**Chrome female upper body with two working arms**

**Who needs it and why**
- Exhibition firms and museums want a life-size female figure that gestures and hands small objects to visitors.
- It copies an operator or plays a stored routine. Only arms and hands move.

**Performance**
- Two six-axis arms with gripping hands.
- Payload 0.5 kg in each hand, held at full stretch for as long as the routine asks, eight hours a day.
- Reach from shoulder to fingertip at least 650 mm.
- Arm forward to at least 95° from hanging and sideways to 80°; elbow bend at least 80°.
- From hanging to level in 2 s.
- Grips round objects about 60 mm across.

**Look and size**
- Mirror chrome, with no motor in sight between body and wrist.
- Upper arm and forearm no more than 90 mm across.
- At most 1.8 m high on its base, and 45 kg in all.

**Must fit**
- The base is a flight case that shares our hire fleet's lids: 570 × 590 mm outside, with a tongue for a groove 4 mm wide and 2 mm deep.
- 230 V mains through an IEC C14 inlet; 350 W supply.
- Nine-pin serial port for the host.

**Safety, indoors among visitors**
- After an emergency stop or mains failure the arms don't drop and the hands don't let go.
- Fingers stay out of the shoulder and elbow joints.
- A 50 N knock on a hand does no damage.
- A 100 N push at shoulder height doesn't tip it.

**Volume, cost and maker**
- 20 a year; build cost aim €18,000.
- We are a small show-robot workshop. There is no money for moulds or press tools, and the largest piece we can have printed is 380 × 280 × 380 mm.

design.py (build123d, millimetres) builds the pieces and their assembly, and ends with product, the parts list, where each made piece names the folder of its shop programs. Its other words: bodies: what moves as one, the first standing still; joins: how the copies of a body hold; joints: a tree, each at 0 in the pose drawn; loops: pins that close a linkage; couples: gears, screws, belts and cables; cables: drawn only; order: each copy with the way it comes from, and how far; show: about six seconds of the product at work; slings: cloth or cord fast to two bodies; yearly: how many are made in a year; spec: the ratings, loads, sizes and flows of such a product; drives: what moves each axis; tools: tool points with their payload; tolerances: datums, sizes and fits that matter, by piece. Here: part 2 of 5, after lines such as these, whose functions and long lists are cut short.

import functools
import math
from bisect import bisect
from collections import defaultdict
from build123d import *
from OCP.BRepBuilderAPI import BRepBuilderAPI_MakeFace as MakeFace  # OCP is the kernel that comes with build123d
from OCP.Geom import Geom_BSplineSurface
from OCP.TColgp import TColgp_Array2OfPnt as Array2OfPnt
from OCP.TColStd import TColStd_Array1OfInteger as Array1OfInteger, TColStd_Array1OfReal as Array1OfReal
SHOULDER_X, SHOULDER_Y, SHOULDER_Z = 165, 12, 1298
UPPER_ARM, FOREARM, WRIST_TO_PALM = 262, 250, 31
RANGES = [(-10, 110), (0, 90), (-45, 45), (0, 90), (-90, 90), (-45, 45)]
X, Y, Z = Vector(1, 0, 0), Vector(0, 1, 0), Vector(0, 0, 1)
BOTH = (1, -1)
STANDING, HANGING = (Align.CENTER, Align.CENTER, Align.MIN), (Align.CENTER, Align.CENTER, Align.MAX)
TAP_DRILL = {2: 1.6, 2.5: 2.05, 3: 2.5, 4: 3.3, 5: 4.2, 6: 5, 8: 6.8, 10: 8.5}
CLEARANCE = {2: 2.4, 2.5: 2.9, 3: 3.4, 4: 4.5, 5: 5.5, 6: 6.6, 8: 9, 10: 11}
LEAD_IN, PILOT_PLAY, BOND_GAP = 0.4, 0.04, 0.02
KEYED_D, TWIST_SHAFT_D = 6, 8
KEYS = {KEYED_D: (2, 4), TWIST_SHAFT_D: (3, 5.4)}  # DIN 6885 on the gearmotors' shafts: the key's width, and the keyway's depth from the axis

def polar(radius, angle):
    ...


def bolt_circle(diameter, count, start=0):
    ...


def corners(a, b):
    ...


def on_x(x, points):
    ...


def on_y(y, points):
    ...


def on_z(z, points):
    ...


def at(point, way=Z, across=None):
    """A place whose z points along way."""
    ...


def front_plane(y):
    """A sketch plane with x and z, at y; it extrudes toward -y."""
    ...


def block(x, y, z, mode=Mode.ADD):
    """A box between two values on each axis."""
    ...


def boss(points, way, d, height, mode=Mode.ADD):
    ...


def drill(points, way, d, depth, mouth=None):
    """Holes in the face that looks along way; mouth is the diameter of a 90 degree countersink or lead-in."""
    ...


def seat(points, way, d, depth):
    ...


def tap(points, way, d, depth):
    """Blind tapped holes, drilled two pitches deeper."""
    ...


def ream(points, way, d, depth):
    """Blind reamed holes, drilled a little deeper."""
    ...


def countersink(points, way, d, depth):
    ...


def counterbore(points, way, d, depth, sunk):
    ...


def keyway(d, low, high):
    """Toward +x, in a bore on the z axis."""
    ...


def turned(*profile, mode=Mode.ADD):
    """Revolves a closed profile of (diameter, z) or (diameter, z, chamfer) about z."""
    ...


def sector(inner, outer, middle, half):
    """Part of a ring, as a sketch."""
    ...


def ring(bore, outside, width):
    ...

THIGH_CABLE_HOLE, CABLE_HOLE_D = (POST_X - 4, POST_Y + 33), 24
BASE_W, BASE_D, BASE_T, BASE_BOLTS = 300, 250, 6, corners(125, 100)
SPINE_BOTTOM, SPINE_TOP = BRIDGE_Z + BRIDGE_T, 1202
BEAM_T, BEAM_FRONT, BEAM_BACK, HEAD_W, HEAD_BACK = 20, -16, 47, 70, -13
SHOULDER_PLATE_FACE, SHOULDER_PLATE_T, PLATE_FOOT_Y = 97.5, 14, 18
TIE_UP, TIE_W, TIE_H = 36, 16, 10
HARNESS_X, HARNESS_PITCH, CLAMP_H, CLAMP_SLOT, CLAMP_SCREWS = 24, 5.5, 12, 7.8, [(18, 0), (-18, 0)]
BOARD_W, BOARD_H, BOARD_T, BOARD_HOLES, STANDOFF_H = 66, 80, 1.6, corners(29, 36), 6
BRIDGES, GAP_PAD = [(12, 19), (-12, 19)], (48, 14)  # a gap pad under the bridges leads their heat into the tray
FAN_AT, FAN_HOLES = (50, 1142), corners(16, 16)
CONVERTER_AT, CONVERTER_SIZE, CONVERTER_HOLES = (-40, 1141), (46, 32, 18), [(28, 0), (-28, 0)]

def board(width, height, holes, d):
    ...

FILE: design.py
def make_harness_clamp():
    with BuildPart() as clamp:
        Box(43, 10, CLAMP_H, align=STANDING)
        with Locations((0, 0, CLAMP_SLOT)):
            Box(5 * HARNESS_PITCH + 1, 10, HARNESS_PITCH, mode=Mode.SUBTRACT)
        drill(on_z(CLAMP_H, CLAMP_SCREWS), Z, CLEARANCE[3], CLAMP_H)
    return clamp.part


def make_base_grommet():
    return ring(CABLE_HOLE_D - 4, CABLE_HOLE_D - 2 * BOND_GAP, BASE_T)


def make_thermal_pad():
    with BuildPart() as pad:
        Box(*GAP_PAD, STANDOFF_H, align=STANDING)
    return pad.part


def make_fan():
    with BuildPart() as fan:
        with BuildSketch():
            RectangleRounded(40, 40, 3)
            Circle(19, mode=Mode.SUBTRACT)
            Circle(10)
            with PolarLocations(14, 7):
                Rectangle(11, 1.5, rotation=25)
        extrude(amount=10)
        drill(on_z(10, FAN_HOLES), Z, CLEARANCE[3], 10)
    return fan.part


def make_converter():
    with BuildPart() as part:
        Box(*CONVERTER_SIZE, align=STANDING)
        Box(CONVERTER_SIZE[0] + 18, 12, 2, align=STANDING)
        drill(on_z(2, CONVERTER_HOLES), Z, CLEARANCE[3], 2)
    return part.part


# ---------------------------------------------------------------- the shoulder
# Shoulder pieces are drawn about the shoulder's centre: x outward, z up, the arm hanging.
REDUCER_D, REDUCER_FLANGE, REDUCER_NOSE, REDUCER_L, REDUCER_PILOT, OUTPUT_D = 62, 14, 49, 26.5, 48, 38  # flat size 17 strain wave unit
REDUCER_RATIOS = {"Swing": 100, "Lift": 120}
REDUCER_BOLTS, OUTPUT_BOLTS, PILOT_DEPTH = bolt_circle(56, 6), bolt_circle(27, 6, 30), 2.5
SWING_BOLTS = [p for p in OUTPUT_BOLTS if abs(p[0]) > 1]
SWING_FACE = SHOULDER_PLATE_FACE - SHOULDER_X
PLATE_BACK, PLATE_FOOT = SWING_FACE - SHOULDER_PLATE_T, SPINE_TOP + BEAM_T - SHOULDER_Z
FLANGE_D, FLANGE_T, FLANGE_BACK, LIFT_SLOT = 80, 9, SWING_FACE + REDUCER_L - 1, 1.5
FLANGE_FRONT = FLANGE_BACK + FLANGE_T
SWING_MOTOR_AT, MOTOR_SPACER, MOTOR_PLATE_T, SPACER_REACH = (24, -52), 18.5, 3, 23
BELT_ANGLE = math.degrees(math.atan2(SWING_MOTOR_AT[1], SWING_MOTOR_AT[0]))
SPACERS_AT = [tuple(c + v for c, v in zip(SWING_MOTOR_AT, polar(SPACER_REACH, BELT_ANGLE + k * 90))) for k in BOTH]
SWING_MOTOR_BOLTS = bolt_circle(26, 4, 45)
BELT_PITCH, BELT_W, PULLEY_TEETH, PULLEY_L = 3, 6, (40, 20), 14  # HTD 3M
PULLEY_FACE, INPUT_SEAT, INPUT_D = PLATE_BACK - 1.5, 15 + BOND_GAP, 6 - BOND_GAP  # two 696 bearings, in retaining compound
SWING_STOP_R, STOP_MARGIN, STOP_SHANK, STOP_TIP = 37, 4, 10, 6
SWING_STOPS = [polar(SWING_STOP_R, 270 + k * sum(RANGES[0]) / 2) for k in BOTH]
LIFT_FACE, LIFT_PLATE_T, LIFT_MOTOR_BOLTS = -1, 8, bolt_circle(22, 3, 90)
GUSSET_Y, GUSSET_FROM, GUSSET_END = -16, 13, -14  # above and below the reducer; the swing bolts are reached between them
LIFT_MOTOR_D, LIFT_MOTOR_FACE = 45, LIFT_FACE + LIFT_PLATE_T - 2
LIFT_STOP_AT, LIFT_STOP_D, LIFT_STOP_T, LIFT_STOP_PROUD = (-27.5, -5), 6, 2, 0.7  # a pad under the lift plate, which the cheek's foot meets just past the hanging position
LIFT_STOP_SEAT = LIFT_STOP_T - LIFT_STOP_PROUD - REDUCER_D / 2
LIFT_SCREWS = [(y, k * z) for y, z in ((1.5, 25.5), (-10.5, 24)) for k in BOTH]
SHOULDER_LEAD_D, ARM_LEAD_D, FOREARM_LEAD_D, BUS_D, LEAD_PINCH = 5, 4, 3.5, 4.5, 0.2  # a comb's bores pinch the leads' jackets
LEAD_GAP_R, LEAD_GAP_ANGLE, LEAD_GAP_HALF = 32.5, 90, 26  # open to the rim, so that the leads come out with their plugs on
HOOD_T, HOOD_PLAY, HOOD_BARB, HOOD_BOTTOM = 1.3, 0.2, 0.4, -15
SHOULDER_LANES = {name: (polar(36, LEAD_GAP_ANGLE + 9 * (k - 2)), d) for k, (name, d) in enumerate(
    (("lift", SHOULDER_LEAD_D), ("twist", ARM_LEAD_D), ("forearm twist", FOREARM_LEAD_D), ("hand", BUS_D), ("elbow", ARM_LEAD_D)))}
LIFT_OUTPUT = LIFT_FACE - REDUCER_L
CHEEK_T, CHEEK_R, HEEL_Y, HEEL_TOP, CHEEK_FOOT_T, CHEEK_FOOT_HALF, CHEEK_TOE = 7, 21, -19, -26, 6, 31, 8
CHEEK_INNER = LIFT_OUTPUT + 1
HEEL_SCREWS, TOE_SCREWS, CHEEK_DOWELS = [(7, -23), (-7, -23)], [(21, 1), (-21, 1)], [(15, -22.5), (-15, -22.5)]


def plate_outline(x, grown=0):
    with BuildSketch(Plane.YZ.offset(x)) as sketch:
        Polygon((-26, PLATE_FOOT), (28, PLATE_FOOT), (51, -50), (51, -36), (34, -10), (34, 18), (11, 42), (-11, 42), (-34, 18), (-39, -28), align=None)
        fillet([v for v in vertices() if v.Y > PLATE_FOOT], 9)
        if grown:
            offset(amount=grown)
    return sketch.sketch


def make_shoulder_plate():
    with BuildPart() as plate:
        extrude(plate_outline(PLATE_BACK), SHOULDER_PLATE_T, X)
        seat([(SWING_FACE, 0, 0)], X, REDUCER_PILOT, PILOT_DEPTH)
        seat([(SWING_FACE - PILOT_DEPTH, 0, 0)], X, INPUT_SEAT, 10)
        drill([(SWING_FACE, 0, 0)], X, 12, SHOULDER_PLATE_T)
        drill(on_x(SWING_FACE, REDUCER_BOLTS), X, 3, SHOULDER_PLATE_T)
        drill(on_x(SWING_FACE, SPACERS_AT), X, 4, SHOULDER_PLATE_T)
        seat(on_x(SWING_FACE, SWING_STOPS), X, STOP_SHANK, SHOULDER_PLATE_T)  # for a left or a right arm's stop post
        counterbore([(SWING_FACE, 0, TIE_UP)], X, 5, SHOULDER_PLATE_T, 5.5)
        tap([(PLATE_BACK + SHOULDER_PLATE_T / 2, k * PLATE_FOOT_Y, PLATE_FOOT) for k in BOTH], -Z, 6, 13)
    return plate.part


def make_lead_hood():
    """A smooth ramp over the reducer's screw heads and the plate's edge, on which the leads slide as the arm swings. Two barbs snap behind the plate."""
    back, front, bore = PLATE_BACK - 2, FLANGE_BACK - 1.5, REDUCER_D / 2 + 0.3
    with BuildPart() as hood:
        extrude(plate_outline(back, HOOD_PLAY + HOOD_T), front - back, X)
        fillet(faces().sort_by(Axis.X)[0].edges(), 1)
        with BuildSketch():
            Polygon((back, bore), (front, bore), (front, bore + HOOD_T), (front - 6, bore + HOOD_T), (SWING_FACE, 45), (back, 45), align=None)
        revolve(axis=Axis.X, mode=Mode.INTERSECT)
        extrude(plate_outline(PLATE_BACK - HOOD_PLAY, HOOD_PLAY), SHOULDER_PLATE_T + HOOD_PLAY, X, mode=Mode.SUBTRACT)
        extrude(plate_outline(back, -HOOD_BARB), 2, X, mode=Mode.SUBTRACT)
        extrude(split(plate_outline(back, HOOD_PLAY), Plane.XY, mode=Mode.PRIVATE), 2, X, mode=Mode.SUBTRACT)
        split(bisect_by=Plane.XY.offset(HOOD_BOTTOM))
    return hood.part


def make_stop_post():
    """z = 0 is the shoulder plate's face; the tip runs in the flange's cut-out."""
    shank, neck = STOP_SHANK - 2 * BOND_GAP, FLANGE_BACK - 0.5 - SWING_FACE
    with BuildPart() as post:
        turned((0, -SHOULDER_PLATE_T), (shank, -SHOULDER_PLATE_T, LEAD_IN), (shank, 0), (11, 0), (11, neck, LEAD_IN), (STOP_TIP, neck), (STOP_TIP, neck + 4, LEAD_IN), (0, neck + 4))
    return post.part


def make_motor_plate():
    """The slots run along the belt, which they tension."""
    with BuildPart() as plate:
        with BuildSketch():
            RectangleRounded(36, 2 * SPACER_REACH + 12, 10)
            Circle(7.6, mode=Mode.SUBTRACT)
            with Locations((0, SPACER_REACH), (0, -SPACER_REACH)):
                SlotOverall(9, CLEARANCE[4], mode=Mode.SUBTRACT)
            with Locations(SWING_MOTOR_BOLTS):
                Circle(CLEARANCE[3] / 2, mode=Mode.SUBTRACT)
        extrude(amount=MOTOR_PLATE_T)
    return plate.part


def make_motor_spacer():
    with BuildPart() as spacer:
        turned((CLEARANCE[4], 0), (9, 0, 0.3), (9, MOTOR_SPACER, 0.3), (CLEARANCE[4], MOTOR_SPACER))
    return spacer.part


WAVE_HUB = 9  # an end screw draws each wave generator against its shaft's shoulder
INPUT_TIP, INPUT_TAIL = WAVE_HUB - 0.5, PULLEY_FACE - PULLEY_L - SWING_FACE


def make_input_shaft():
    """z = 0 is the reducer's face."""
    with BuildPart() as shaft:
        turned((0, INPUT_TAIL), (INPUT_D, INPUT_TAIL, LEAD_IN), (INPUT_D, -PILOT_DEPTH), (8, -PILOT_DEPTH), (8, 0), (INPUT_D, 0), (INPUT_D, INPUT_TIP, LEAD_IN), (0, INPUT_TIP))
        block((2.5, 4), (-4, 4), (1, INPUT_TIP), Mode.SUBTRACT)
        block((2.5, 4), (-4, 4), (INPUT_TAIL, INPUT_TAIL + 8), Mode.SUBTRACT)
        tap([(0, 0, INPUT_TIP)], Z, 3, 7.5)
    return shaft.part


def lead_gap(inset=0):
    with BuildSketch(Plane.YZ.offset(FLANGE_BACK)) as sketch:
        add(sector(LEAD_GAP_R, FLANGE_D, LEAD_GAP_ANGLE, LEAD_GAP_HALF))
        fillet(vertices(), 2.5)
        if inset:
            offset(amount=-inset)
    return sketch.sketch


def comb_slots(lanes):
    """Keyholes, open away from the axis, into which the leads are pushed sideways."""
    with BuildSketch() as sketch:
        for (x, y), d in lanes.values():
            with Locations(Pos(x, y) * Rot(0, 0, math.degrees(math.atan2(y, x)))):
                Circle((d - LEAD_PINCH) / 2)
                Rectangle(8, 0.75 * d, align=(Align.MIN, Align.CENTER))
    return sketch.sketch


def make_shoulder_comb():
    length = FLANGE_T - LIFT_SLOT
    with BuildPart() as comb:
        extrude(lead_gap(0.1), length, X)
        boss([(FLANGE_BACK, 0, 0)], X, FLANGE_D - 0.4, length, Mode.INTERSECT)
        extrude(Plane.YZ.offset(FLANGE_BACK) * comb_slots(SHOULDER_LANES), length, X, mode=Mode.SUBTRACT)
    return comb.part


def make_shoulder_flange():
    half = (RANGES[0][1] - RANGES[0][0]) / 2 + STOP_MARGIN + 6
    with BuildPart() as flange:
        boss([(FLANGE_BACK, 0, 0)], X, FLANGE_D, FLANGE_T)
        seat([(FLANGE_BACK, 0, 0)], -X, OUTPUT_D, 1)
        block((FLANGE_FRONT - LIFT_SLOT, FLANGE_FRONT), (GUSSET_Y - 0.03, LIFT_FACE + LIFT_PLATE_T + 0.03), (-FLANGE_D, FLANGE_D), Mode.SUBTRACT)
        with BuildSketch(Plane.YZ.offset(FLANGE_BACK)):
            add(sector(SWING_STOP_R - 4.5, FLANGE_D, 270, half))
            fillet(vertices(), 2.5)
        extrude(amount=4, mode=Mode.SUBTRACT)
        extrude(lead_gap(), FLANGE_T, X, mode=Mode.SUBTRACT)
        counterbore(on_x(FLANGE_FRONT, SWING_BOLTS), X, 4, FLANGE_T, 4.2)
        countersink(on_x(FLANGE_BACK, LIFT_SCREWS), -X, 5, FLANGE_T)
    return flange.part


def make_lift_plate():
    """Two gussets widen its root, so that four screws hold the arm's moment about either axis."""
    root, back = FLANGE_FRONT - LIFT_SLOT, LIFT_FACE + LIFT_PLATE_T
    with BuildPart() as plate:
        with BuildSketch(front_plane(back)):
            Circle(REDUCER_D / 2)
            with Locations((root / 2, 0)):
                Rectangle(-root, REDUCER_D)
        extrude(amount=LIFT_PLATE_T)
        with BuildSketch(front_plane(LIFT_FACE)):
            with Locations(((root + GUSSET_END) / 2, 0)):
                Rectangle(GUSSET_END - root, REDUCER_D)
                Rectangle(GUSSET_END - root, 2 * GUSSET_FROM, mode=Mode.SUBTRACT)
            Circle(REDUCER_D / 2 + 0.5, mode=Mode.SUBTRACT)
        extrude(amount=LIFT_FACE - GUSSET_Y)
        seat([(0, LIFT_FACE, 0)], -Y, REDUCER_PILOT, PILOT_DEPTH)
        seat([(0, back, 0)], Y, LIFT_MOTOR_D + 0.4, back - LIFT_MOTOR_FACE)
        drill([(0, LIFT_FACE, 0)], -Y, 12, LIFT_PLATE_T)
        countersink(on_y(LIFT_FACE + PILOT_DEPTH, LIFT_MOTOR_BOLTS), -Y, 3, LIFT_PLATE_T)
        drill(on_y(LIFT_FACE, REDUCER_BOLTS), -Y, 3, LIFT_PLATE_T)
        tap(on_x(root, LIFT_SCREWS), -X, 5, 10)
        drill(on_x(root, [(y, z) for y, z in LIFT_SCREWS if y < LIFT_FACE]), -X, TAP_DRILL[5], 18)  # these run out in the gussets' bore
        drill([(*LIFT_STOP_AT, -REDUCER_D / 2)], -Z, LIFT_STOP_D + 0.2, LIFT_STOP_T - LIFT_STOP_PROUD)
    return plate.part


def make_lift_stop():
    with BuildPart() as pad:
        Cylinder(LIFT_STOP_D / 2, LIFT_STOP_T, align=HANGING)
    return pad.part


def make_arm_cheek():
    """Its forked foot reaches round the twist motor, so that four screws share the arm's moment."""
    foot_top, outer = SPINDLE_TOP + CHEEK_FOOT_T, CHEEK_INNER - CHEEK_T
    with BuildPart() as cheek:
        with BuildSketch(front_plane(CHEEK_INNER)):
            Circle(CHEEK_R)
            with Locations((0, SPINDLE_TOP / 2)):
                Rectangle(2 * CHEEK_R, -SPINDLE_TOP)
        extrude(amount=CHEEK_T)
        block((-CHEEK_R, CHEEK_R), (CHEEK_INNER, HEEL_Y), (SPINDLE_TOP, HEEL_TOP))
        with BuildSketch(Plane.XY.offset(SPINDLE_TOP)):
            half = [(CHEEK_R, outer), (CHEEK_FOOT_HALF, -CHEEK_TOE), (CHEEK_FOOT_HALF, CHEEK_TOE)]
            Polygon(*half, *[(-x, y) for x, y in half[::-1]], align=None)
            with Locations((0, CHEEK_TOE)):
                SlotCenterToCenter(2 * CHEEK_TOE, GEARHEAD_D + 1, rotation=90, mode=Mode.SUBTRACT)
        extrude(amount=CHEEK_FOOT_T)
        seat([(0, CHEEK_INNER, 0)], Y, OUTPUT_D, 1)
        countersink(on_y(outer, OUTPUT_BOLTS), -Y, 4, CHEEK_T)
        drill(on_z(SPINDLE_TOP, HEEL_SCREWS), -Z, 5, HEEL_TOP - SPINDLE_TOP)
        countersink(on_z(foot_top, TOE_SCREWS), Z, 5, CHEEK_FOOT_T)
        seat(on_z(SPINDLE_TOP, CHEEK_DOWELS), -Z, 3, HEEL_TOP - SPINDLE_TOP)
    return cheek.part


# ---------------------------------------------------------------- the upper arm
COVER_D, COVER_WALL = 64, 1.5
COVER_END, FOREARM_START = 44, 24  # the covers end this far from the elbow's axis; with the elbow fully bent they stay 12 apart
COVER_SCREWS, COVER_SCREW_Z = (-20, 105, 200), -42
COVER_SEAM, COVER_SEAM_D = (-61, -60), 63.2  # a fine groove sets off the collar under the gaiter
COVER_SEAT, COVER_SEAT_L = 61.6, 10
SPINDLE_TOP, SPINDLE_FLANGE_D, SPINDLE_FLANGE_T, SPINDLE_END = -38, COVER_SEAT - 0.08, 10, -128
COVER_TOP = SPINDLE_TOP  # the cover butts on the cheek's foot
TWIST_BEARING, JOURNAL_RELIEF = (30, 42, 7), 0.2  # 6806
TWIST_SEATS = (-57, SPINDLE_END + TWIST_BEARING[2])  # the bearings' upper faces
TWIST_SPAN = TWIST_SEATS[0] - TWIST_BEARING[2] - TWIST_SEATS[1]
GEARHEAD_D, GEARHEAD_PILOT, GEARHEAD_BOLTS, MOTOR_FLOOR = 26, 13, bolt_circle(20, 3), 3
ARM_DRIVE = [(GEARHEAD_D, 34), (25, 42), (24.6, 12), (22, 4)]  # gearhead, motor, brake, encoder
ARM_DRIVE_L = sum(length for _, length in ARM_DRIVE)
TWIST_MOTOR_Z = SPINDLE_END + MOTOR_FLOOR
RETAINER_T, SLEEVE_TOP, SLEEVE_D, HUB_D, HUB_TOP, HUB_T = 3, -49, 46, 56, -132, 12
HUB_SCREWS = [polar(24.5, a) for a in (55, 125, 235, 305)]
TWIST_STOP_AT, SPINDLE_NOTCH, NOTCH_W, NOTCH_R = (0, 21.25), 38, 16, 23.5
TWIST_CLIP_AT = (6, 20, SPINDLE_TOP)
TWIST_LANES, COMB_L = {"elbow": ((26.4, -4.9), ARM_LEAD_D), "hand": ((26.9, 0.2), BUS_D), "forearm twist": ((26.4, 5), FOREARM_LEAD_D)}, 10
LIMB_T, UPPER_T, UPPER_INNER, UPPER_HALF = 5, 4, 22, 13
HUB_MIDDLE = HUB_TOP - HUB_T / 2
HUB_EAR_T, HUB_EAR_END = 8, -166  # the ears reach down beside the elbow motor
HUB_SIDE_SCREWS, HUB_DOWELS = [(k * 7, z) for k in BOTH for z in (HUB_MIDDLE, HUB_EAR_END + 6)], [(k * 8, HUB_EAR_END + 16) for k in BOTH]
ELBOW_MOTOR_UP, MOUNT_H = 25, 20  # above the elbow's axis
MOUNT_BOTTOM, MOUNT_HALF, MOUNT_BACK = ELBOW_MOTOR_UP - MOTOR_FLOOR, 15.5, 21
MOUNT_SCREWS = [(k * 7.5, MOUNT_BOTTOM + 8) for k in BOTH]
ELBOW_STOPS, ELBOW_STOP_Z = [(k * 18, -12.5) for k in BOTH], 12.6  # set screws that the forearm plates meet just past the bent end of the range
ELBOW_CLIP_AT, GUARD_SCREWS = (-11, -MOUNT_HALF, MOUNT_BOTTOM + MOUNT_H - 4), on_y(-MOUNT_HALF, [(11, MOUNT_BOTTOM + z) for z in (5, 16)])
GUARD_T, GUARD_NOSE_R, GUARD_FIN, GUARD_FIN_R = 1.5, 15, (2.5, 5), 22.5
BEVEL_MODULE, BEVEL_TEETH, BEVEL_FACE, PINION_BACK = 1, (20, 40), 7, 23.1
CAGE_X, CAGE_R, CAGE_BOTTOM, CAGE_FLOOR = (-14.4, 5.3), 11.6, 5.5, 12.8  # between the forearm plate and the wheel's teeth
CAGE_SCREWS, CAGE_DOWELS = [(-10.8, -11.8), (-4, 17.3)], [(-10.8, 11.8), (2.2, 17.3)]
BUSH_D, BUSH_L, BUSH_FLANGE = 8, 8, 1.5
FORE_INNER, BEVEL_SCREWS = 15, bolt_circle(20, 4, 45)
STRAIGHT_MARGIN = 2  # this far past the straight elbow, a tooth on each forearm plate meets a block under the mount
STOP_TOOTH_W, STOP_TOOTH_H, STOP_BLOCK_T, STOP_BLOCK_H = 12, 20.5, 4.5, 4
ELBOW_BEARING, ELBOW_BEARING_X, ELBOW_SEAT = (8, 16, 5), UPPER_INNER - 1.1, 16 + BOND_GAP  # F688, with its flange inside
AXLE_HALF, AXLE_GROOVE = ELBOW_BEARING_X + ELBOW_BEARING[2], (6, 0.8)  # for a DIN 6799 clip


def notch(angle, z, depth):
    """A way for the leads in the rim of a flange."""
    with BuildSketch(Plane.XY.offset(z)) as sketch:
        with Locations(Rot(0, 0, angle) * Pos(NOTCH_R + 10, 0)):
            RectangleRounded(20, NOTCH_W, 3.5)
    extrude(sketch.sketch, -depth, mode=Mode.SUBTRACT)


def make_twist_comb():
    """It holds three leads in a notch that looks along x; the cover then shuts its slots."""
    with BuildPart() as comb:
        with BuildSketch():
            with Locations((NOTCH_R + 10, 0)):
                RectangleRounded(19.8, NOTCH_W - 0.2, 3.4)
            Circle(COVER_D / 2 - COVER_WALL - 0.7, mode=Mode.INTERSECT)
        extrude(amount=-COMB_L)
        extrude(comb_slots(TWIST_LANES), -COMB_L, mode=Mode.SUBTRACT)
    return comb.part


def make_twist_spindle():
    """The journal is relieved between its seats, so that the upper bearing slides freely to its own."""
    under, (journal, _, width) = SPINDLE_TOP - SPINDLE_FLANGE_T, TWIST_BEARING
    low, high, relieved = TWIST_SEATS[1], TWIST_SEATS[0] - width, journal - 2 * JOURNAL_RELIEF
    with BuildPart() as spindle:
        turned((GEARHEAD_PILOT, SPINDLE_END), (journal, SPINDLE_END, LEAD_IN), (journal, low), (relieved, low + 1), (relieved, high - 1), (journal, high), (journal, TWIST_SEATS[0]),
               (33, TWIST_SEATS[0]), (33, under), (SPINDLE_FLANGE_D, under, 0.6), (SPINDLE_FLANGE_D, SPINDLE_TOP, LEAD_IN), (GEARHEAD_D + 0.5, SPINDLE_TOP, LEAD_IN),
               (GEARHEAD_D + 0.5, TWIST_MOTOR_Z), (GEARHEAD_PILOT, TWIST_MOTOR_Z))
        notch(SPINDLE_NOTCH, SPINDLE_TOP, SPINDLE_FLANGE_T)
        drill(on_z(SPINDLE_END, GEARHEAD_BOLTS), -Z, CLEARANCE[3], MOTOR_FLOOR)
        counterbore(on_z(under, HEEL_SCREWS), -Z, 5, SPINDLE_FLANGE_T, 5.2)
        drill(on_z(SPINDLE_TOP, TOE_SCREWS), Z, 5, SPINDLE_FLANGE_T)
        seat(on_z(SPINDLE_TOP, CHEEK_DOWELS), Z, 3, SPINDLE_FLANGE_T)
        drill([(*TWIST_STOP_AT, SPINDLE_TOP)], Z, 4 + BOND_GAP, SPINDLE_FLANGE_T)
        drill([TWIST_CLIP_AT], Z, 3, SPINDLE_FLANGE_T)
        for angle in COVER_SCREWS:
            tap([(*polar(SPINDLE_FLANGE_D / 2, angle), COVER_SCREW_Z)], Vector(*polar(1, angle)), 3, 6)
    return spindle.part


def make_twist_sleeve():
    bore = TWIST_BEARING[1]
    with BuildPart() as sleeve:
        turned((bore, HUB_TOP, LEAD_IN), (HUB_D, HUB_TOP, LEAD_IN), (HUB_D, HUB_TOP + 8, LEAD_IN), (SLEEVE_D, HUB_TOP + 8), (SLEEVE_D, SLEEVE_TOP, LEAD_IN), (bore - 3, SLEEVE_TOP),
               (bore - 3, TWIST_SEATS[0]), (bore, TWIST_SEATS[0]))
        for angle in (90, 270):
            notch(angle, HUB_TOP + 8, 8)
        drill(on_z(HUB_TOP, HUB_SCREWS), -Z, 3, 8)
        extrude(Pos(0, 0, SLEEVE_TOP) * sector(15, 30, 90, RANGES[2][1] + STOP_MARGIN + 8), -7, mode=Mode.SUBTRACT)
    return sleeve.part


def make_twist_spacer():
    return ring(TWIST_BEARING[1] - 3, TWIST_BEARING[1] - 0.1, TWIST_SPAN)


def make_inner_spacer():
    """It leads the pressing force and the retainer's clamp from one inner ring to the other."""
    return ring(TWIST_BEARING[0] + 0.2, 33, TWIST_SPAN)


def make_twist_retainer():
    with BuildPart() as retainer:
        turned((11, 0), (33, 0), (33, RETAINER_T), (11, RETAINER_T))
        countersink(on_z(0, GEARHEAD_BOLTS), -Z, 3, RETAINER_T)
    return retainer.part


def make_twist_hub():
    bottom, spigot = HUB_TOP - HUB_T, TWIST_BEARING[1] - PILOT_PLAY
    with BuildPart() as hub:
        turned((TWIST_SHAFT_D, bottom), (HUB_D, bottom), (HUB_D, HUB_TOP), (spigot, HUB_TOP), (spigot, SPINDLE_END, LEAD_IN), (39, SPINDLE_END), (39, HUB_TOP), (TWIST_SHAFT_D, HUB_TOP, LEAD_IN))
        for side in BOTH:
            block((side * UPPER_INNER, side * HUB_D), (-HUB_D, HUB_D), (bottom, HUB_TOP), Mode.SUBTRACT)
            block((side * (UPPER_INNER - HUB_EAR_T), side * UPPER_INNER), (-UPPER_HALF, UPPER_HALF), (HUB_EAR_END, bottom))
            notch(side * 90, HUB_TOP, HUB_T)
            tap(on_x(side * UPPER_INNER, HUB_SIDE_SCREWS), X * side, 4, 9.5)
            seat(on_x(side * UPPER_INNER, HUB_DOWELS), X * side, 3, HUB_EAR_T)
        drill(on_z(bottom, HUB_SCREWS), -Z, CLEARANCE[3], HUB_T)
        keyway(TWIST_SHAFT_D, bottom, HUB_TOP)
        for way, face in ((X, UPPER_INNER), (Y, NOTCH_R)):  # set screws on the key and square to it take up the play
            drill([way * face + Z * HUB_MIDDLE], way, 4, face)
            drill([way * face + Z * HUB_MIDDLE], way, CLEARANCE[4], face - 14)
    return hub.part


def make_upper_arm_plate():
    """About the elbow's axis; its inner face is x = 0."""
    top, on_hub = UPPER_ARM + HUB_TOP - 0.5, lambda spots: on_x(UPPER_T, [(y, z + UPPER_ARM) for y, z in spots])
    with BuildPart() as plate:
        with BuildSketch(Plane.YZ):
            Circle(UPPER_HALF)
            with Locations((0, top / 2)):
                Rectangle(2 * UPPER_HALF, top)
            with Locations((0, 68)):
                SlotOverall(42, 10, rotation=90, mode=Mode.SUBTRACT)
        extrude(amount=UPPER_T)
        seat([(0, 0, 0)], -X, ELBOW_SEAT, UPPER_T)
        countersink(on_x(UPPER_T, MOUNT_SCREWS), X, 4, UPPER_T)
        drill(on_hub(HUB_SIDE_SCREWS), X, CLEARANCE[4], UPPER_T)
        seat(on_hub(HUB_DOWELS), X, 3, UPPER_T)
    return plate.part


def make_elbow_mount():
    top = MOUNT_BOTTOM + MOUNT_H
    with BuildPart() as mount:
        with BuildSketch(Plane.XY.offset(MOUNT_BOTTOM)):
            half = [(UPPER_INNER, -MOUNT_HALF), (UPPER_INNER, UPPER_HALF + 1), (8, MOUNT_BACK)]
            Polygon(*half, *[(-x, y) for x, y in half[::-1]], align=None)
            fillet(vertices(), 3)
        extrude(amount=MOUNT_H)
        for side in BOTH:
            block((side * (FORE_INNER + 0.5), side * UPPER_INNER), (-STOP_TOOTH_W / 2 - STOP_BLOCK_T, -STOP_TOOTH_W / 2), (MOUNT_BOTTOM - STOP_BLOCK_H, MOUNT_BOTTOM))
        seat([(0, 0, top)], Z, GEARHEAD_D + 0.2, MOUNT_H - MOTOR_FLOOR)
        drill([(0, 0, MOUNT_BOTTOM)], -Z, GEARHEAD_PILOT, MOTOR_FLOOR)
        countersink(on_z(MOUNT_BOTTOM, GEARHEAD_BOLTS), -Z, 3, MOTOR_FLOOR)
        drill(on_z(top, ELBOW_STOPS), Z, 3, MOUNT_H)
        drill(on_z(top, ELBOW_STOPS), Z, CLEARANCE[3], MOUNT_H - 9)
        tap(on_z(MOUNT_BOTTOM, CAGE_SCREWS), -Z, 3, 9.5)
        ream(on_z(MOUNT_BOTTOM, CAGE_DOWELS), -Z, 3, 6)
        tap([ELBOW_CLIP_AT, *GUARD_SCREWS], -Y, 3, 5.2)
        for side in BOTH:
            tap(on_x(side * UPPER_INNER, MOUNT_SCREWS), X * side, 4, 7.5)
    return mount.part


def make_pinion_cage():
    """It carries the bush for the tip of the gearhead's shaft, so that the pinion runs between two bearings."""
    left, right = CAGE_X
    with BuildPart() as cage:
        with BuildSketch(Plane.XY.offset(CAGE_BOTTOM)):
            Polygon((left, -MOUNT_HALF), (right, -MOUNT_HALF), (right, MOUNT_BACK), (-8, MOUNT_BACK), (left, MOUNT_HALF), align=None)
            fillet(vertices(), 2)
        extrude(amount=MOUNT_BOTTOM - CAGE_BOTTOM)
        drill([(0, 0, MOUNT_BOTTOM)], Z, 2 * CAGE_R, MOUNT_BOTTOM - CAGE_FLOOR)
        seat([(0, 0, CAGE_FLOOR)], Z, BUSH_D, CAGE_FLOOR - CAGE_BOTTOM)
        drill(on_z(MOUNT_BOTTOM, CAGE_SCREWS), Z, CLEARANCE[3], MOUNT_BOTTOM - CAGE_BOTTOM)
        seat(on_z(MOUNT_BOTTOM, CAGE_DOWELS), Z, 3, MOUNT_BOTTOM - CAGE_BOTTOM)
    return cage.part


def make_elbow_guard():
    """The leads run down its apron and round its nose, clear of the cage's edge; its fin keeps them from the bevel wheel."""
    front, left = -MOUNT_HALF - GUARD_T, CAGE_X[0] + 0.4
    with BuildPart() as guard:
        with BuildSketch(front_plane(-MOUNT_HALF)):
            low, band, top = MOUNT_BOTTOM + 1, MOUNT_BOTTOM + 8, MOUNT_BOTTOM + MOUNT_H
            Polygon((left, CAGE_BOTTOM), (GUARD_FIN[1], CAGE_BOTTOM), (GUARD_FIN[1], low), (15, low), (15, top), (6, top), (6, band), (left, band), align=None)
        extrude(amount=GUARD_T)
        with BuildSketch(Plane.YZ.offset(left)):
            with Locations((front + GUARD_NOSE_R, CAGE_BOTTOM)):
                add(sector(GUARD_NOSE_R - GUARD_T, GUARD_NOSE_R, 200, 20))
        extrude(amount=GUARD_FIN[1] - left)
        with BuildSketch(Plane.YZ.offset(GUARD_FIN[0])):
            Circle(GUARD_FIN_R)
            Circle(5, mode=Mode.SUBTRACT)
            for corner in ((-MOUNT_HALF, CAGE_BOTTOM - 0.2), (9, -GUARD_FIN_R)):
                with Locations(corner):
                    Rectangle(2 * GUARD_FIN_R, 2 * GUARD_FIN_R, align=Align.MIN, mode=Mode.SUBTRACT)
        extrude(amount=GUARD_FIN[1] - GUARD_FIN[0])
        drill(GUARD_SCREWS, Y, CLEARANCE[3], GUARD_T)
    return guard.part


def make_elbow_axle():
    """A slide fit in bearings and plates; z = 0 is under its head."""
    d, (groove, width), grip = ELBOW_BEARING[0] - BOND_GAP, AXLE_GROOVE, -2 * AXLE_HALF
    end = grip - width - 1.4
    with BuildPart() as axle:
        turned((0, end), (d, end, LEAD_IN), (d, grip - width), (groove, grip - width), (groove, grip), (d, grip), (d, 0), (10.5, 0), (10.5, 1.5, LEAD_IN), (0, 1.5))
    return axle.part


def make_upper_arm_cover():
    with BuildPart() as cover:
        turned((COVER_D - 2 * COVER_WALL, COVER_TOP), (COVER_D, COVER_TOP), (COVER_D, COVER_END - UPPER_ARM, LEAD_IN), (COVER_D - 2 * COVER_WALL, COVER_END - UPPER_ARM, LEAD_IN))
        seat([(0, 0, COVER_TOP)], Z, COVER_SEAT, COVER_SEAT_L)
        low, high = COVER_SEAM
        turned((COVER_SEAM_D, low), (COVER_D, low), (COVER_D, high), (COVER_SEAM_D, high), mode=Mode.SUBTRACT)
        for angle in COVER_SCREWS:
            drill([(*polar(COVER_D / 2, angle), COVER_SCREW_Z)], Vector(*polar(1, angle)), CLEARANCE[3], 2 * COVER_WALL)
    return cover.part


# ---------------------------------------------------------------- the forearm and wrist, about the elbow's centre
# Cover sections: z, shift outward, half width, half depth.
FOREARM_ROWS = [(-FOREARM_START, 0, 32, 32), (-51, 1, 35, 35), (-81, 3, 39, 38), (-110, 4, 40, 40), (-140, 2, 38, 38), (-169, 1, 35, 35), (-199, 0, 33, 33)]
FOREARM_WALL, FOREARM_SCREW_Z = 1.6, (-52, -149)
FOREARM_CLIP_AT, COUPLING_AT, COUPLING_SIZE = (-FORE_INNER, 8.5, -64), (-FORE_INNER, -4, -80), (13, 20, 7.5)
HOUSING_TOP, HOUSING_END, HOUSING_HALF, WRIST_BEARING, CAP_T = -161, -195, 20, (20, 27, 4), 3  # 6704
WRIST_SEATS, WRIST_SHOULDER_D = (-177, HOUSING_END + WRIST_BEARING[2]), 22.4

WAVE_WASHER, CLAMP_GAP = (23.5, 26.8, 1), 0.3  # the washer as fitted; the shaft ends short of the servo mount, which so clamps the inner rings
HOUSING_SCREWS, CAP_SCREWS = [(k * 16.5, z) for k in BOTH for z in (-166, -179)], corners(10, 15.5)
WRIST_MOTOR_BOLTS, WRIST_CLIP_Z, WRIST_STOP_R = bolt_circle(17, 3), -172, 17.5
WRIST_SHAFT_TOP, WRIST_SHAFT_END, SHAFT_SCREWS = -167, -199, bolt_circle(13, 4, 45)
SERVO_SIZE, SERVO_AXIS_UP, HORN_D, HORN_T, HORN_SCREWS = (44, 33.5, 58.5), 13.75, 26, 2.6, bolt_circle(22, 4, 45)  # XM540 size
SERVO_TOP, SERVO_SOCKET_Z = SERVO_SIZE[2] - SERVO_AXIS_UP - FOREARM, 26
EAR_T, EAR_HALF, EAR_SCREWS = 2, 13, [(k * 9, SERVO_TOP - z) for k in BOTH for z in (4, 11)]
BRACKET_T, BRACKET_TIP_R, BRACKET_HALF, BRACKET_DROP, HAND_BOLTS = 2, 14.5, 19, 22, bolt_circle(28, 4, 45)
BRACKET_INNER = SERVO_SIZE[0] / 2 + HORN_T


def make_forearm_plate():
    """Its inner face is x = 0. The stop tooth tapers, so that its flank lies flat on the elbow mount's block."""
    with BuildPart() as plate:
        with BuildSketch(Plane.YZ):
            half = [(12, 0), (12, -123), (21, -157), (21, -185)]
            Polygon(*[(-y, z) for y, z in half], *half[::-1], align=None)
            Circle(15)
            fillet([v for v in vertices() if HOUSING_TOP < v.Y < -5], 8)
            Trapezoid(STOP_TOOTH_W, STOP_TOOTH_H, 90 - STRAIGHT_MARGIN, align=(Align.CENTER, Align.MIN))
            fillet([v for v in vertices() if STOP_TOOTH_H / 2 < v.Y < STOP_TOOTH_H - 1], 6)
            with Locations((0, -33), (0, -116)):
                SlotOverall(24, 12, rotation=90, mode=Mode.SUBTRACT)
        extrude(amount=LIMB_T)
        boss([(LIMB_T, 0, 0)], X, 10.5, ELBOW_BEARING_X - FORE_INNER - LIMB_T - 0.05)
        drill([(0, 0, 0)], -X, 8, 2 * LIMB_T)
        countersink(on_x(LIMB_T, BEVEL_SCREWS + HOUSING_SCREWS), X, 3, LIMB_T)
        _, clip_y, clip_z = FOREARM_CLIP_AT
        drill([(0, -clip_y, clip_z), *((0, 0, z) for z in FOREARM_SCREW_Z)], -X, 3, LIMB_T)
        drill([(0, clip_y, clip_z)], -X, CLEARANCE[3], LIMB_T)  # the key reaches the other plate's clip screw through it
    return plate.part


def make_lead_coupling():
    """The forearm twist's lead parts here, so that the forearm comes off without the upper arm's harness."""
    wide, long, high = COUPLING_SIZE
    with BuildPart() as part:
        block((-wide / 2, wide / 2), (-long / 2, long / 4), (0, high))
        block((1 - wide / 2, wide / 2 - 1), (long / 4, long / 2), (1, high - 1))
    return part.part


def make_forearm_cover():
    pad = FORE_INNER + LIMB_T + 0.1
    with BuildPart() as room:
        for z, shift, a, b in FOREARM_ROWS:
            with BuildSketch(Plane.XY.offset(z)):
                with Locations((shift, 0)):
                    Ellipse(a - FOREARM_WALL + 0.01, b - FOREARM_WALL)
        loft()
        for side in BOTH:
            boss([(side * pad, 0, z) for z in FOREARM_SCREW_Z], X * side, 10, 30, Mode.SUBTRACT)
    with BuildPart() as cover:
        for z, shift, a, b in FOREARM_ROWS:
            with BuildSketch(Plane.XY.offset(z)):
                with Locations((shift, 0)):
                    Ellipse(a + 0.01, b)
        loft()
        add(room.part, mode=Mode.SUBTRACT)
        for side in BOTH:
            boss([(side * pad, 0, z) for z in FOREARM_SCREW_Z], X * side, CLEARANCE[3], 30, Mode.SUBTRACT)
            boss([(side * (pad + 6), 0, z) for z in FOREARM_SCREW_Z], X * side, 6.2, 30, Mode.SUBTRACT)
    return cover.part


def make_wrist_housing():
    with BuildPart() as housing:
        with BuildSketch(Plane.XY.offset(HOUSING_END)):
            Rectangle(2 * FORE_INNER, 2 * HOUSING_HALF)
        extrude(amount=HOUSING_TOP - HOUSING_END)
        seat([(0, 0, HOUSING_END)], -Z, WRIST_BEARING[1], WRIST_SEATS[0] + WAVE_WASHER[2] - HOUSING_END)
        drill([(0, 0, HOUSING_END)], -Z, 24.5, HOUSING_TOP - MOTOR_FLOOR - HOUSING_END)
        drill([(0, 0, HOUSING_TOP)], Z, 10, MOTOR_FLOOR)
        drill(on_z(HOUSING_TOP, WRIST_MOTOR_BOLTS), Z, CLEARANCE[2], MOTOR_FLOOR)
        tap(on_z(HOUSING_END, CAP_SCREWS), -Z, 3, 7)
        ream([(0, WRIST_STOP_R, HOUSING_END)], -Z, 3 + BOND_GAP, 7)
        for side in BOTH:
            tap(on_x(side * FORE_INNER, HOUSING_SCREWS), X * side, 3, 7)
            tap([(0, side * HOUSING_HALF, WRIST_CLIP_Z)], Y * side, 3, 5.5)  # for a left or a right arm's cable clip
    return housing.part


def make_wrist_shaft():
    end = WRIST_SHAFT_END + CLAMP_GAP
    with BuildPart() as shaft:
        turned((0, end), (WRIST_BEARING[0], end, LEAD_IN), (WRIST_BEARING[0], WRIST_SEATS[0]), (22, WRIST_SEATS[0]), (22, WRIST_SHAFT_TOP, LEAD_IN), (0, WRIST_SHAFT_TOP))
        seat([(0, 0, WRIST_SHAFT_TOP)], Z, KEYED_D, WRIST_SHAFT_TOP - end)
        tap(on_z(end, SHAFT_SCREWS), -Z, 3, 8)
        keyway(KEYED_D, end, WRIST_SHAFT_TOP)
    return shaft.part


def make_wrist_spacer():
    """Between the inner rings: it leads the pressing force and the screws' clamp past the balls."""
    return ring(WRIST_BEARING[0] + 0.2, WRIST_SHOULDER_D, WRIST_SEATS[0] - WRIST_BEARING[2] - WRIST_SEATS[1])


def make_wave_washer():
    """It presses the sliding outer rings toward the cap, and takes up the lengths' scatter."""
    return ring(*WAVE_WASHER)


def make_wrist_cap():
    with BuildPart() as cap:
        with BuildSketch():
            RectangleRounded(2 * FORE_INNER, 2 * HOUSING_HALF + 4.4, 3)
            Circle(12.25, mode=Mode.SUBTRACT)
        extrude(amount=CAP_T)
        countersink(on_z(0, CAP_SCREWS), -Z, 3, CAP_T)
        drill([(0, WRIST_STOP_R, 0)], -Z, 3.2, CAP_T)
    return cap.part


def make_servo_mount():
    inner, plate_top, ear_end = SERVO_SIZE[0] / 2 + 0.05, WRIST_SHAFT_END - 3, SERVO_TOP - 14
    with BuildPart() as mount:
        with BuildSketch(Plane.XY.offset(plate_top)):
            half = [(inner + EAR_T, -EAR_HALF), (inner + EAR_T, EAR_HALF), (8, 18.5), (-8, 18.5)]
            Polygon(*half, *[(-x, -y) for x, y in half], align=None)
            fillet(vertices(), 1)
        extrude(amount=ear_end - plate_top)
        block((-inner, inner), (-30, 30), (ear_end, SERVO_TOP), Mode.SUBTRACT)
        extrude(Pos(0, 0, plate_top) * sector(10.5, 18, 270, 180 - RANGES[4][1] - STOP_MARGIN - 8), 3)
        boss([(0, 0, plate_top)], Z, WRIST_SHOULDER_D, HOUSING_END - plate_top)
        seat([(0, 0, HOUSING_END)], Z, WRIST_BEARING[0] + PILOT_PLAY, HOUSING_END - WRIST_SHAFT_END)
        countersink(on_z(SERVO_TOP, SHAFT_SCREWS), -Z, 3, WRIST_SHAFT_END - SERVO_TOP)
        drill(on_x(inner + EAR_T, EAR_SCREWS), X, CLEARANCE[2.5], 2 * (inner + EAR_T))
    return mount.part


def make_wrist_bracket():
    """About the wrist's axis, bent from sheet."""
    outer = BRACKET_INNER + BRACKET_T
    with BuildPart() as bracket:
        with BuildSketch(Plane.XZ):
            with Locations((0, -BRACKET_T / 2)):
                RectangleRounded(2 * outer, 2 * BRACKET_DROP + BRACKET_T, 2 * BRACKET_T)
            RectangleRounded(2 * BRACKET_INNER, 2 * BRACKET_DROP, BRACKET_T, mode=Mode.SUBTRACT)
        extrude(amount=BRACKET_HALF, both=True)
        with BuildSketch(Plane.YZ):  # the cheeks taper from the bends to the horns
            Circle(BRACKET_TIP_R)
            root = (BRACKET_HALF, BRACKET_T - BRACKET_DROP)
            tangent = polar(BRACKET_TIP_R, math.degrees(math.atan2(root[1], root[0]) + math.acos(BRACKET_TIP_R / math.hypot(*root))))
            half = [(BRACKET_HALF, -2 * BRACKET_DROP), root, tangent]
            Polygon(*half, *[(-y, z) for y, z in half[::-1]], align=None)
        extrude(amount=2 * outer, both=True, mode=Mode.INTERSECT)
        drill(on_x(outer, HORN_SCREWS), X, CLEARANCE[2.5], 2 * outer)
        drill([(outer, 0, 0)], X, 8, 2 * outer)
        drill(on_z(-BRACKET_DROP, HAND_BOLTS), Z, CLEARANCE[3], BRACKET_T)
        drill([(0, 0, -BRACKET_DROP)], Z, 12.3, BRACKET_T)
    return bracket.part


def make_hand_flange():
    top = WRIST_TO_PALM - BRACKET_DROP - BRACKET_T
    with BuildPart() as flange:
        turned((8, -2), (12 - PILOT_PLAY, -2, LEAD_IN), (12 - PILOT_PLAY, 0), (38, 0, LEAD_IN), (38, top, LEAD_IN), (12 - PILOT_PLAY, top), (12 - PILOT_PLAY, top + 2, LEAD_IN), (8, top + 2))
        drill(on_z(top, HAND_BOLTS), Z, CLEARANCE[3], top)
    return flange.part


# ---------------------------------------------------------------- the hand
# A digit is drawn about its knuckle: x along it, y toward the palm, z across.
PHALANX, TIP_L, PLATE_INNER, FINGER_PLATE_T = 46, 40, 6.3, 3
LINK_ANCHOR, LINK_PIN, LINK_T, FORK_SLOT, FORK_HALF = (6, -7.5), (5.5, 7), 3, 3.4, 5.8
LINK_L = math.dist(LINK_ANCHOR, (PHALANX + LINK_PIN[0], LINK_PIN[1]))
PAD_SCREWS, PAD_FROM, PAD_TO, GRIP_FACE = [(16, 6.7), (25, 6.7)], 13, 28, 9
GEARBOX_HALF, GEARBOX_SCREWS, KNUCKLE_T = 6, (-7.5, -13), 5
FORK_END, FORK_SCREWS, BAR_T = -26.5, (-18, -23.5), 9
GEARBOX_L, FINGER_MOTOR_L, WORM_OFFSET, WORM_BARREL = 16, 24, 6.6, 6.4  # a worm of module 0.4 on a wheel of 24 teeth
WORM_WHEEL = (10.4, 7)  # over its tips, and over the friction discs that drive the shaft
# The palm is drawn about the middle of its top face: x toward the back of the hand, z up.
PALM_HALF, PALM_L, PALM_FACE, PALM_BACK, PALM_FLOOR, PALM_WALL, PALM_TOP_WALL = 37, 114, -16, 14, 3, 6, 10
KNUCKLE_Z, FINGER_Y, THUMB_Y, THUMB_Z, THUMB_OUT = -122, (-24, 0, 24), 18, -51, 46
BAR_TOP, BAR_SCREWS = -90, [(k * 34, z) for k in BOTH for z in (-95, -109)]
BACK_SCREWS, BACK_CROWN, BACK_SEAT = ([(k * 15, -6) for k in BOTH], [(k * 21, -93.5) for k in BOTH]), 18, 16.5  # into the palm, and into the knuckle bar
SIDE_SCREWS = [(-5, -90), (-5, -102)]  # they blank off the fixing holes in the palm's sides
THUMB_SCREWS = (-16, -22.5)
HAND_BOARD_Z, HAND_BOARD_SIZE, HAND_BOARD_HOLES, HAND_BOARD_X = -46.5, (60, 68), corners(26.5, 30.5), -8
HAND_LEAD_HOLE = (0, -18)
CYLINDER_D, CYLINDER_L, CYLINDER_Z, CYLINDER_FORWARD = 62, 104, -102, 10


def fork(end):
    """Adds the lug behind a knuckle motor that anchors the link, about the knuckle."""
    block((end, 9), (-GEARBOX_HALF - KNUCKLE_T, -GEARBOX_HALF), (-FORK_HALF, FORK_HALF))
    block((4.2, 9), (-GEARBOX_HALF, -4.5), (-FORK_HALF, FORK_HALF))
    with BuildSketch(Plane.XZ) as slot:
        with Locations((10, 0)):
            SlotOverall(18, FORK_SLOT)
    extrude(slot.sketch, 20, mode=Mode.SUBTRACT)
    drill([(*LINK_ANCHOR, FORK_HALF)], Z, 2, 2 * FORK_HALF, 2.6)
    counterbore([(x, -GEARBOX_HALF - KNUCKLE_T, 0) for x in GEARBOX_SCREWS], -Y, 2, KNUCKLE_T, 2)


def finger_place(y):
    return at((-GEARBOX_HALF, y, KNUCKLE_Z), Y, -Z)


def thumb_place(y):
    return at((PALM_FACE - THUMB_OUT, y, THUMB_Z), -Y, -X)


def make_palm():
    floor, wall = PALM_FACE + PALM_FLOOR, PALM_HALF - PALM_WALL
    board_screws = [(y, HAND_BOARD_Z + z) for y, z in HAND_BOARD_HOLES]
    with BuildPart() as palm:
        with BuildSketch(Plane.YZ.offset(PALM_FACE)):
            with Locations((0, -PALM_L / 2)):
                RectangleRounded(2 * PALM_HALF, PALM_L, 3)
        extrude(amount=PALM_BACK - PALM_FACE)
        block((0, PALM_BACK), (-PALM_HALF, PALM_HALF), (-PALM_L, -PALM_TOP_WALL), Mode.SUBTRACT)
        with BuildSketch(Plane.YZ.offset(HAND_BOARD_X)):
            with Locations((0, -PALM_TOP_WALL - PALM_L / 2)):
                RectangleRounded(2 * wall, PALM_L, 3)
        extrude(amount=-HAND_BOARD_X, mode=Mode.SUBTRACT)
        with BuildSketch(Plane.YZ.offset(floor)):
            (y, high), (_, low) = board_screws[:2]
            half = [(y - 3.5, -PALM_TOP_WALL), (y - 3.5, high - 3.5), (wall, high - 3.5), (wall, low + 3.5), (y - 3.5, low + 3.5), (y - 3.5, low - 3.5), (wall, low - 3.5), (wall, -PALM_L - 5)]
            Polygon(*[(-a, z) for a, z in half], *half[::-1], align=None)
            fillet(vertices(), 3)
        extrude(amount=HAND_BOARD_X - floor, mode=Mode.SUBTRACT)
        drill(on_x(HAND_BOARD_X, board_screws), X, 2.5, HAND_BOARD_X - PALM_FACE)
        tap(on_x(0, BAR_SCREWS), X, 3, 8.5)
        tap(on_x(PALM_BACK, BACK_SCREWS[0]), X, 2.5, 6.5)
        for side in BOTH:
            drill(on_y(side * PALM_HALF, SIDE_SCREWS), Y * side, 3, PALM_WALL)
        drill([(floor, k * THUMB_Y, THUMB_Z - y) for k in BOTH for y in THUMB_SCREWS], X, CLEARANCE[3], PALM_FLOOR)  # for a left or a right thumb
        with BuildSketch(Plane.YZ.offset(PALM_FACE)):
            with Locations(HAND_LEAD_HOLE, (THUMB_Y, THUMB_Z), (-THUMB_Y, THUMB_Z)):
                SlotOverall(15, 7.5)
            with Locations([(y, KNUCKLE_Z) for y in FINGER_Y]):  # room for the worms
                SlotCenterToCenter(2 * GEARBOX_L, WORM_BARREL + 1, rotation=90)
        extrude(amount=PALM_FLOOR, mode=Mode.SUBTRACT)
        seat([(0, 0, 0)], Z, 12, 2.5)
        tap(on_z(0, HAND_BOLTS), Z, 3, 6.5)
    return palm.part


def make_hand_back():
    top, end, crown, bevel = -PALM_TOP_WALL - 0.2, KNUCKLE_Z + 3, BACK_CROWN, 4
    with BuildPart() as cover:
        with BuildSketch(front_plane(PALM_HALF)):
            Polygon((0, top), (0, end), (crown - 7, end), (crown, end + 9), (crown, -2.5), (crown - 2, -0.5), (PALM_BACK, -0.5), (PALM_BACK, top), align=None)
        extrude(amount=2 * PALM_HALF)
        with BuildSketch():
            half = [(0, PALM_HALF), (crown - bevel - 2, PALM_HALF), (crown, PALM_HALF - bevel)]
            Polygon(*[(x, -y) for x, y in half], *half[::-1], align=None)
        extrude(amount=end, mode=Mode.INTERSECT)
        block((0, PALM_BACK), (PALM_WALL - PALM_HALF + 1, PALM_HALF - PALM_WALL - 1), (end + 10, top - 2), Mode.SUBTRACT)
        block((0, KNUCKLE_T + 0.3), (-PALM_HALF, PALM_HALF), (end, BAR_TOP + 0.3), Mode.SUBTRACT)
        block((0, BAR_T + 0.3), (-PALM_HALF, PALM_HALF), (-PALM_L - 0.3, BAR_TOP + 0.3), Mode.SUBTRACT)
        boss(on_x(0, BAR_SCREWS), X, 8, BAR_T + 2, Mode.SUBTRACT)
        boss(on_x(BAR_T, BACK_SCREWS[1]), X, 6.5, PALM_BACK - BAR_T)
        for screws in BACK_SCREWS:
            counterbore(on_x(crown, screws), X, 2.5, crown, crown - BACK_SEAT)
    return cover.part


def make_knuckle_bar():
    """A channel locates each finger's fork."""
    with BuildPart() as bar:
        with BuildSketch(Plane.YZ):
            with Locations((0, (BAR_TOP - PALM_L) / 2)):
                RectangleRounded(2 * PALM_HALF, PALM_L + BAR_TOP, 3)
        extrude(amount=BAR_T)
        for y in FINGER_Y:
            block((0, KNUCKLE_T), (y - FORK_HALF - 0.05, y + FORK_HALF + 0.05), (-PALM_L, BAR_TOP), Mode.SUBTRACT)
            drill([(BAR_T, y, KNUCKLE_Z - x) for x in FORK_SCREWS], X, CLEARANCE[2.5], BAR_T)
        drill(on_x(BAR_T, BAR_SCREWS), X, CLEARANCE[3], BAR_T)
        drill(on_x(BAR_T, BACK_SCREWS[1]), X, 2.5, BAR_T - KNUCKLE_T)
    return bar.part


def make_knuckle_fork():
    """Each finger is built and pinned on its own fork, on the bench."""
    with BuildPart() as lug:
        fork(FORK_END)
        drill([(x, -GEARBOX_HALF - KNUCKLE_T, 0) for x in FORK_SCREWS], -Y, 2.5, KNUCKLE_T)
    return lug.part


def make_thumb_post():
    with BuildPart() as post:
        with BuildSketch():
            Polygon((-16, -6), (-THUMB_OUT, -6), (-THUMB_OUT, -26), (7 - THUMB_OUT, -26), (7 - THUMB_OUT, -18), (-22, -11), (-16, -11), align=None)
            fillet([v for v in vertices() if (v.X, v.Y) in ((7 - THUMB_OUT, -18), (-22, -11))], 4)
        extrude(amount=FORK_HALF, both=True)
        fork(-16)
        tap([(-THUMB_OUT, y, 0) for y in THUMB_SCREWS], -X, 3, 4.5)
    return post.part


def make_finger_plate():
    with BuildPart() as plate:
        with BuildSketch():
            Polygon((0, -7), (PHALANX, -7), (PHALANX, 7), (34, GRIP_FACE), (11, GRIP_FACE), (0, 7), align=None)
            with Locations((0, 0), (PHALANX, 0)):
                Circle(7)
            with BuildSketch(mode=Mode.SUBTRACT):
                Circle(2.01)
                with Locations((0, -2.51)):
                    Rectangle(4, 2, mode=Mode.SUBTRACT)
        extrude(amount=FINGER_PLATE_T)
        drill([(PHALANX, 0, 0)], -Z, 3.05, FINGER_PLATE_T)
        drill(on_z(0, PAD_SCREWS), -Z, CLEARANCE[2], FINGER_PLATE_T)
    return plate.part


def make_finger_pad():
    with BuildPart() as pad:
        with BuildSketch():
            with Locations(((PAD_FROM + PAD_TO) / 2, PAD_SCREWS[0][1])):
                RectangleRounded(PAD_TO - PAD_FROM, 2 * (GRIP_FACE - PAD_SCREWS[0][1]), 1)
        extrude(amount=PLATE_INNER, both=True)
        drill(on_z(PLATE_INNER, PAD_SCREWS), Z, 2, 2 * PLATE_INNER)
    return pad.part


def make_finger_tip():
    half = PLATE_INNER - 0.1
    with BuildPart() as tip:
        with BuildSketch():
            Polygon((-5, -6.5), (18, -6.5), (TIP_L, -1), (TIP_L, GRIP_FACE), (2.5, GRIP_FACE + 0.5), (-5, 2), align=None)
            fillet(vertices(), 3.5)
        extrude(amount=half, both=True)
        with BuildSketch(Plane.XZ):
            SlotOverall(22, FORK_SLOT)
        extrude(amount=20, both=True, mode=Mode.SUBTRACT)
        drill([(0, 0, half)], Z, 3, 2 * half)
        drill([(*LINK_PIN, half)], Z, 2, 2 * half)
    return tip.part


def make_finger_link():
    with BuildPart() as link:
        with BuildSketch():
            with BuildLine(mode=Mode.PRIVATE) as middle:
                FilletPolyline((0, 0), (8, -5.5), (LINK_L, 0), radius=8)
            SlotArc(middle.wire(), 4.4)
        extrude(amount=LINK_T / 2, both=True)
        drill([(0, 0, LINK_T / 2), (LINK_L, 0, LINK_T / 2)], Z, 2.05, LINK_T)
    return link.part


def make_thumb_cap():
    inner = PLATE_INNER + FINGER_PLATE_T
    with BuildPart() as cap:
        with BuildSketch():
            Polygon((10, -17), (26, -17), (42, -9.5), (38, 3), (29, GRIP_FACE), (10, GRIP_FACE), align=None)
            fillet(vertices(), 3)
        extrude(amount=inner + 2, both=True)
        fillet([e for e in cap.edges() if abs(e.center().Z) > inner], 1.2)
        with BuildSketch():
            Polygon((5, -15), (25.5, -15), (42, -7.3), (50, -7.3), (50, 12), (5, 12), align=None)
        extrude(amount=inner, both=True, mode=Mode.SUBTRACT)
        drill(on_z(inner + 2, PAD_SCREWS), Z, CLEARANCE[2], 2 * inner + 4)
    return cap.part


def make_hand_board():
    return board(*HAND_BOARD_SIZE, HAND_BOARD_HOLES, 2.7)


def make_cylinder():
    with BuildPart() as part:
        Cylinder(CYLINDER_D / 2, CYLINDER_L)
        fillet(part.edges().filter_by(GeomType.CIRCLE), 2)
    return part.part


def tip_linkage(knuckle):
    """The places of the tip and the link when the first phalanx is curled by knuckle degrees."""
    joint, anchor, crank = Vector(*polar(PHALANX, knuckle)), Vector(*LINK_ANCHOR), math.hypot(*LINK_PIN)
    back = anchor - joint
    spread = math.degrees(math.acos((back.length ** 2 + crank ** 2 - LINK_L ** 2) / (2 * back.length * crank)))
    pin_angle = math.degrees(math.atan2(back.Y, back.X)) - spread
    rod = joint + Vector(*polar(crank, pin_angle)) - anchor
    return Pos(joint) * Rot(0, 0, pin_angle - math.degrees(math.atan2(LINK_PIN[1], LINK_PIN[0]))), Pos(anchor) * Rot(0, 0, math.degrees(math.atan2(rod.Y, rod.X)))


# ---------------------------------------------------------------- bought drives, about their mounting faces, with the output along +z
def shaft(d, end, shoulder=None):
    """A motor's shaft; shoulder: the diameter and the end of a thicker root."""
    root, step = shoulder or (d, 0)
    with BuildPart() as part:
        turned((0, -12), (root + 4, -12), (root + 4, -9), (root, -9), (root, step), (0, step))
        turned((0, step), (d, step), (d, end, 0.3), (0, end))
    return part.part


def keyed_shaft(d, end, key, shoulder=None):
    """key: where it starts and ends, toward +x."""
    (width, to), plain = KEYS[d], shaft(d - 0.01, end, shoulder)
    with BuildPart() as part:
        add(plain)
        block((0, to - 0.2), (0.01 - width / 2, width / 2 - 0.01), key)
    return part.part


def motor_case(steps, pilot, shaft_d, bolts, bolt_d):
    """steps: the diameter and length of gearhead, motor, brake and encoder."""
    with BuildPart() as case:
        z = 0
        for d, length in steps:
            turned((0, z), (d, z), (d, z - length, 0.5), (0, z - length))
            z -= length
        boss([(0, 0, 0)], Z, pilot - 0.02, 1.5)
        drill([(0, 0, 1.5)], Z, shaft_d + 0.06, 13.6)
        drill([(0, 0, -8.95)], Z, shaft_d + 4.2, 3.15)
        drill(on_z(0, bolts), Z, bolt_d, 5)
    return case.part


SWING_DRIVE = [(35, 71), (32, 14), (30, 11)]


def make_swing_motor():
    return motor_case(SWING_DRIVE, 15, 6, SWING_MOTOR_BOLTS, 3)


def make_swing_motor_shaft():
    plain = shaft(6, 19.5)
    with BuildPart() as part:
        add(plain)
        block((2.5, 4), (-4, 4), (3, 19.5), Mode.SUBTRACT)
    return part.part


LIFT_SHOULDER = LIFT_MOTOR_FACE - LIFT_FACE
LIFT_SHAFT_END = LIFT_SHOULDER + INPUT_TIP


def make_lift_motor():
    return motor_case([(LIFT_MOTOR_D, 22), (32, 12), (25, 4)], 12, 8, LIFT_MOTOR_BOLTS, 3)


def make_lift_motor_shaft():
    plain = shaft(INPUT_D, LIFT_SHAFT_END, (8, LIFT_SHOULDER))
    with BuildPart() as part:
        add(plain)
        block((2.5, 4), (-4, 4), (LIFT_SHOULDER + 1, LIFT_SHAFT_END), Mode.SUBTRACT)
        drill([(0, 0, LIFT_SHAFT_END)], Z, 3, 8)
    return part.part


def make_arm_gearmotor():
    return motor_case(ARM_DRIVE, GEARHEAD_PILOT, TWIST_SHAFT_D, GEARHEAD_BOLTS, 3)


def make_twist_gearmotor_shaft():
    return keyed_shaft(TWIST_SHAFT_D, 19, (6.5, 18.5))


def make_elbow_gearmotor_shaft():
    return keyed_shaft(KEYED_D, 19, (2, 10), (TWIST_SHAFT_D, ELBOW_MOTOR_UP - PINION_BACK))


def make_wrist_gearmotor():
    return motor_case([(22, 32), (21.6, 32), (16, 6)], 10, KEYED_D, WRIST_MOTOR_BOLTS, 2)


def make_wrist_gearmotor_shaft():
    return keyed_shaft(KEYED_D, 17, (6.5, 16.5))


def make_pinion_bush():
    bore = KEYED_D + 0.03
    with BuildPart() as part:
        turned((bore, BUSH_FLANGE - BUSH_L), (BUSH_D, BUSH_FLANGE - BUSH_L, 0.3), (BUSH_D, 0), (10, 0), (10, BUSH_FLANGE), (bore, BUSH_FLANGE, 0.3))
    return part.part
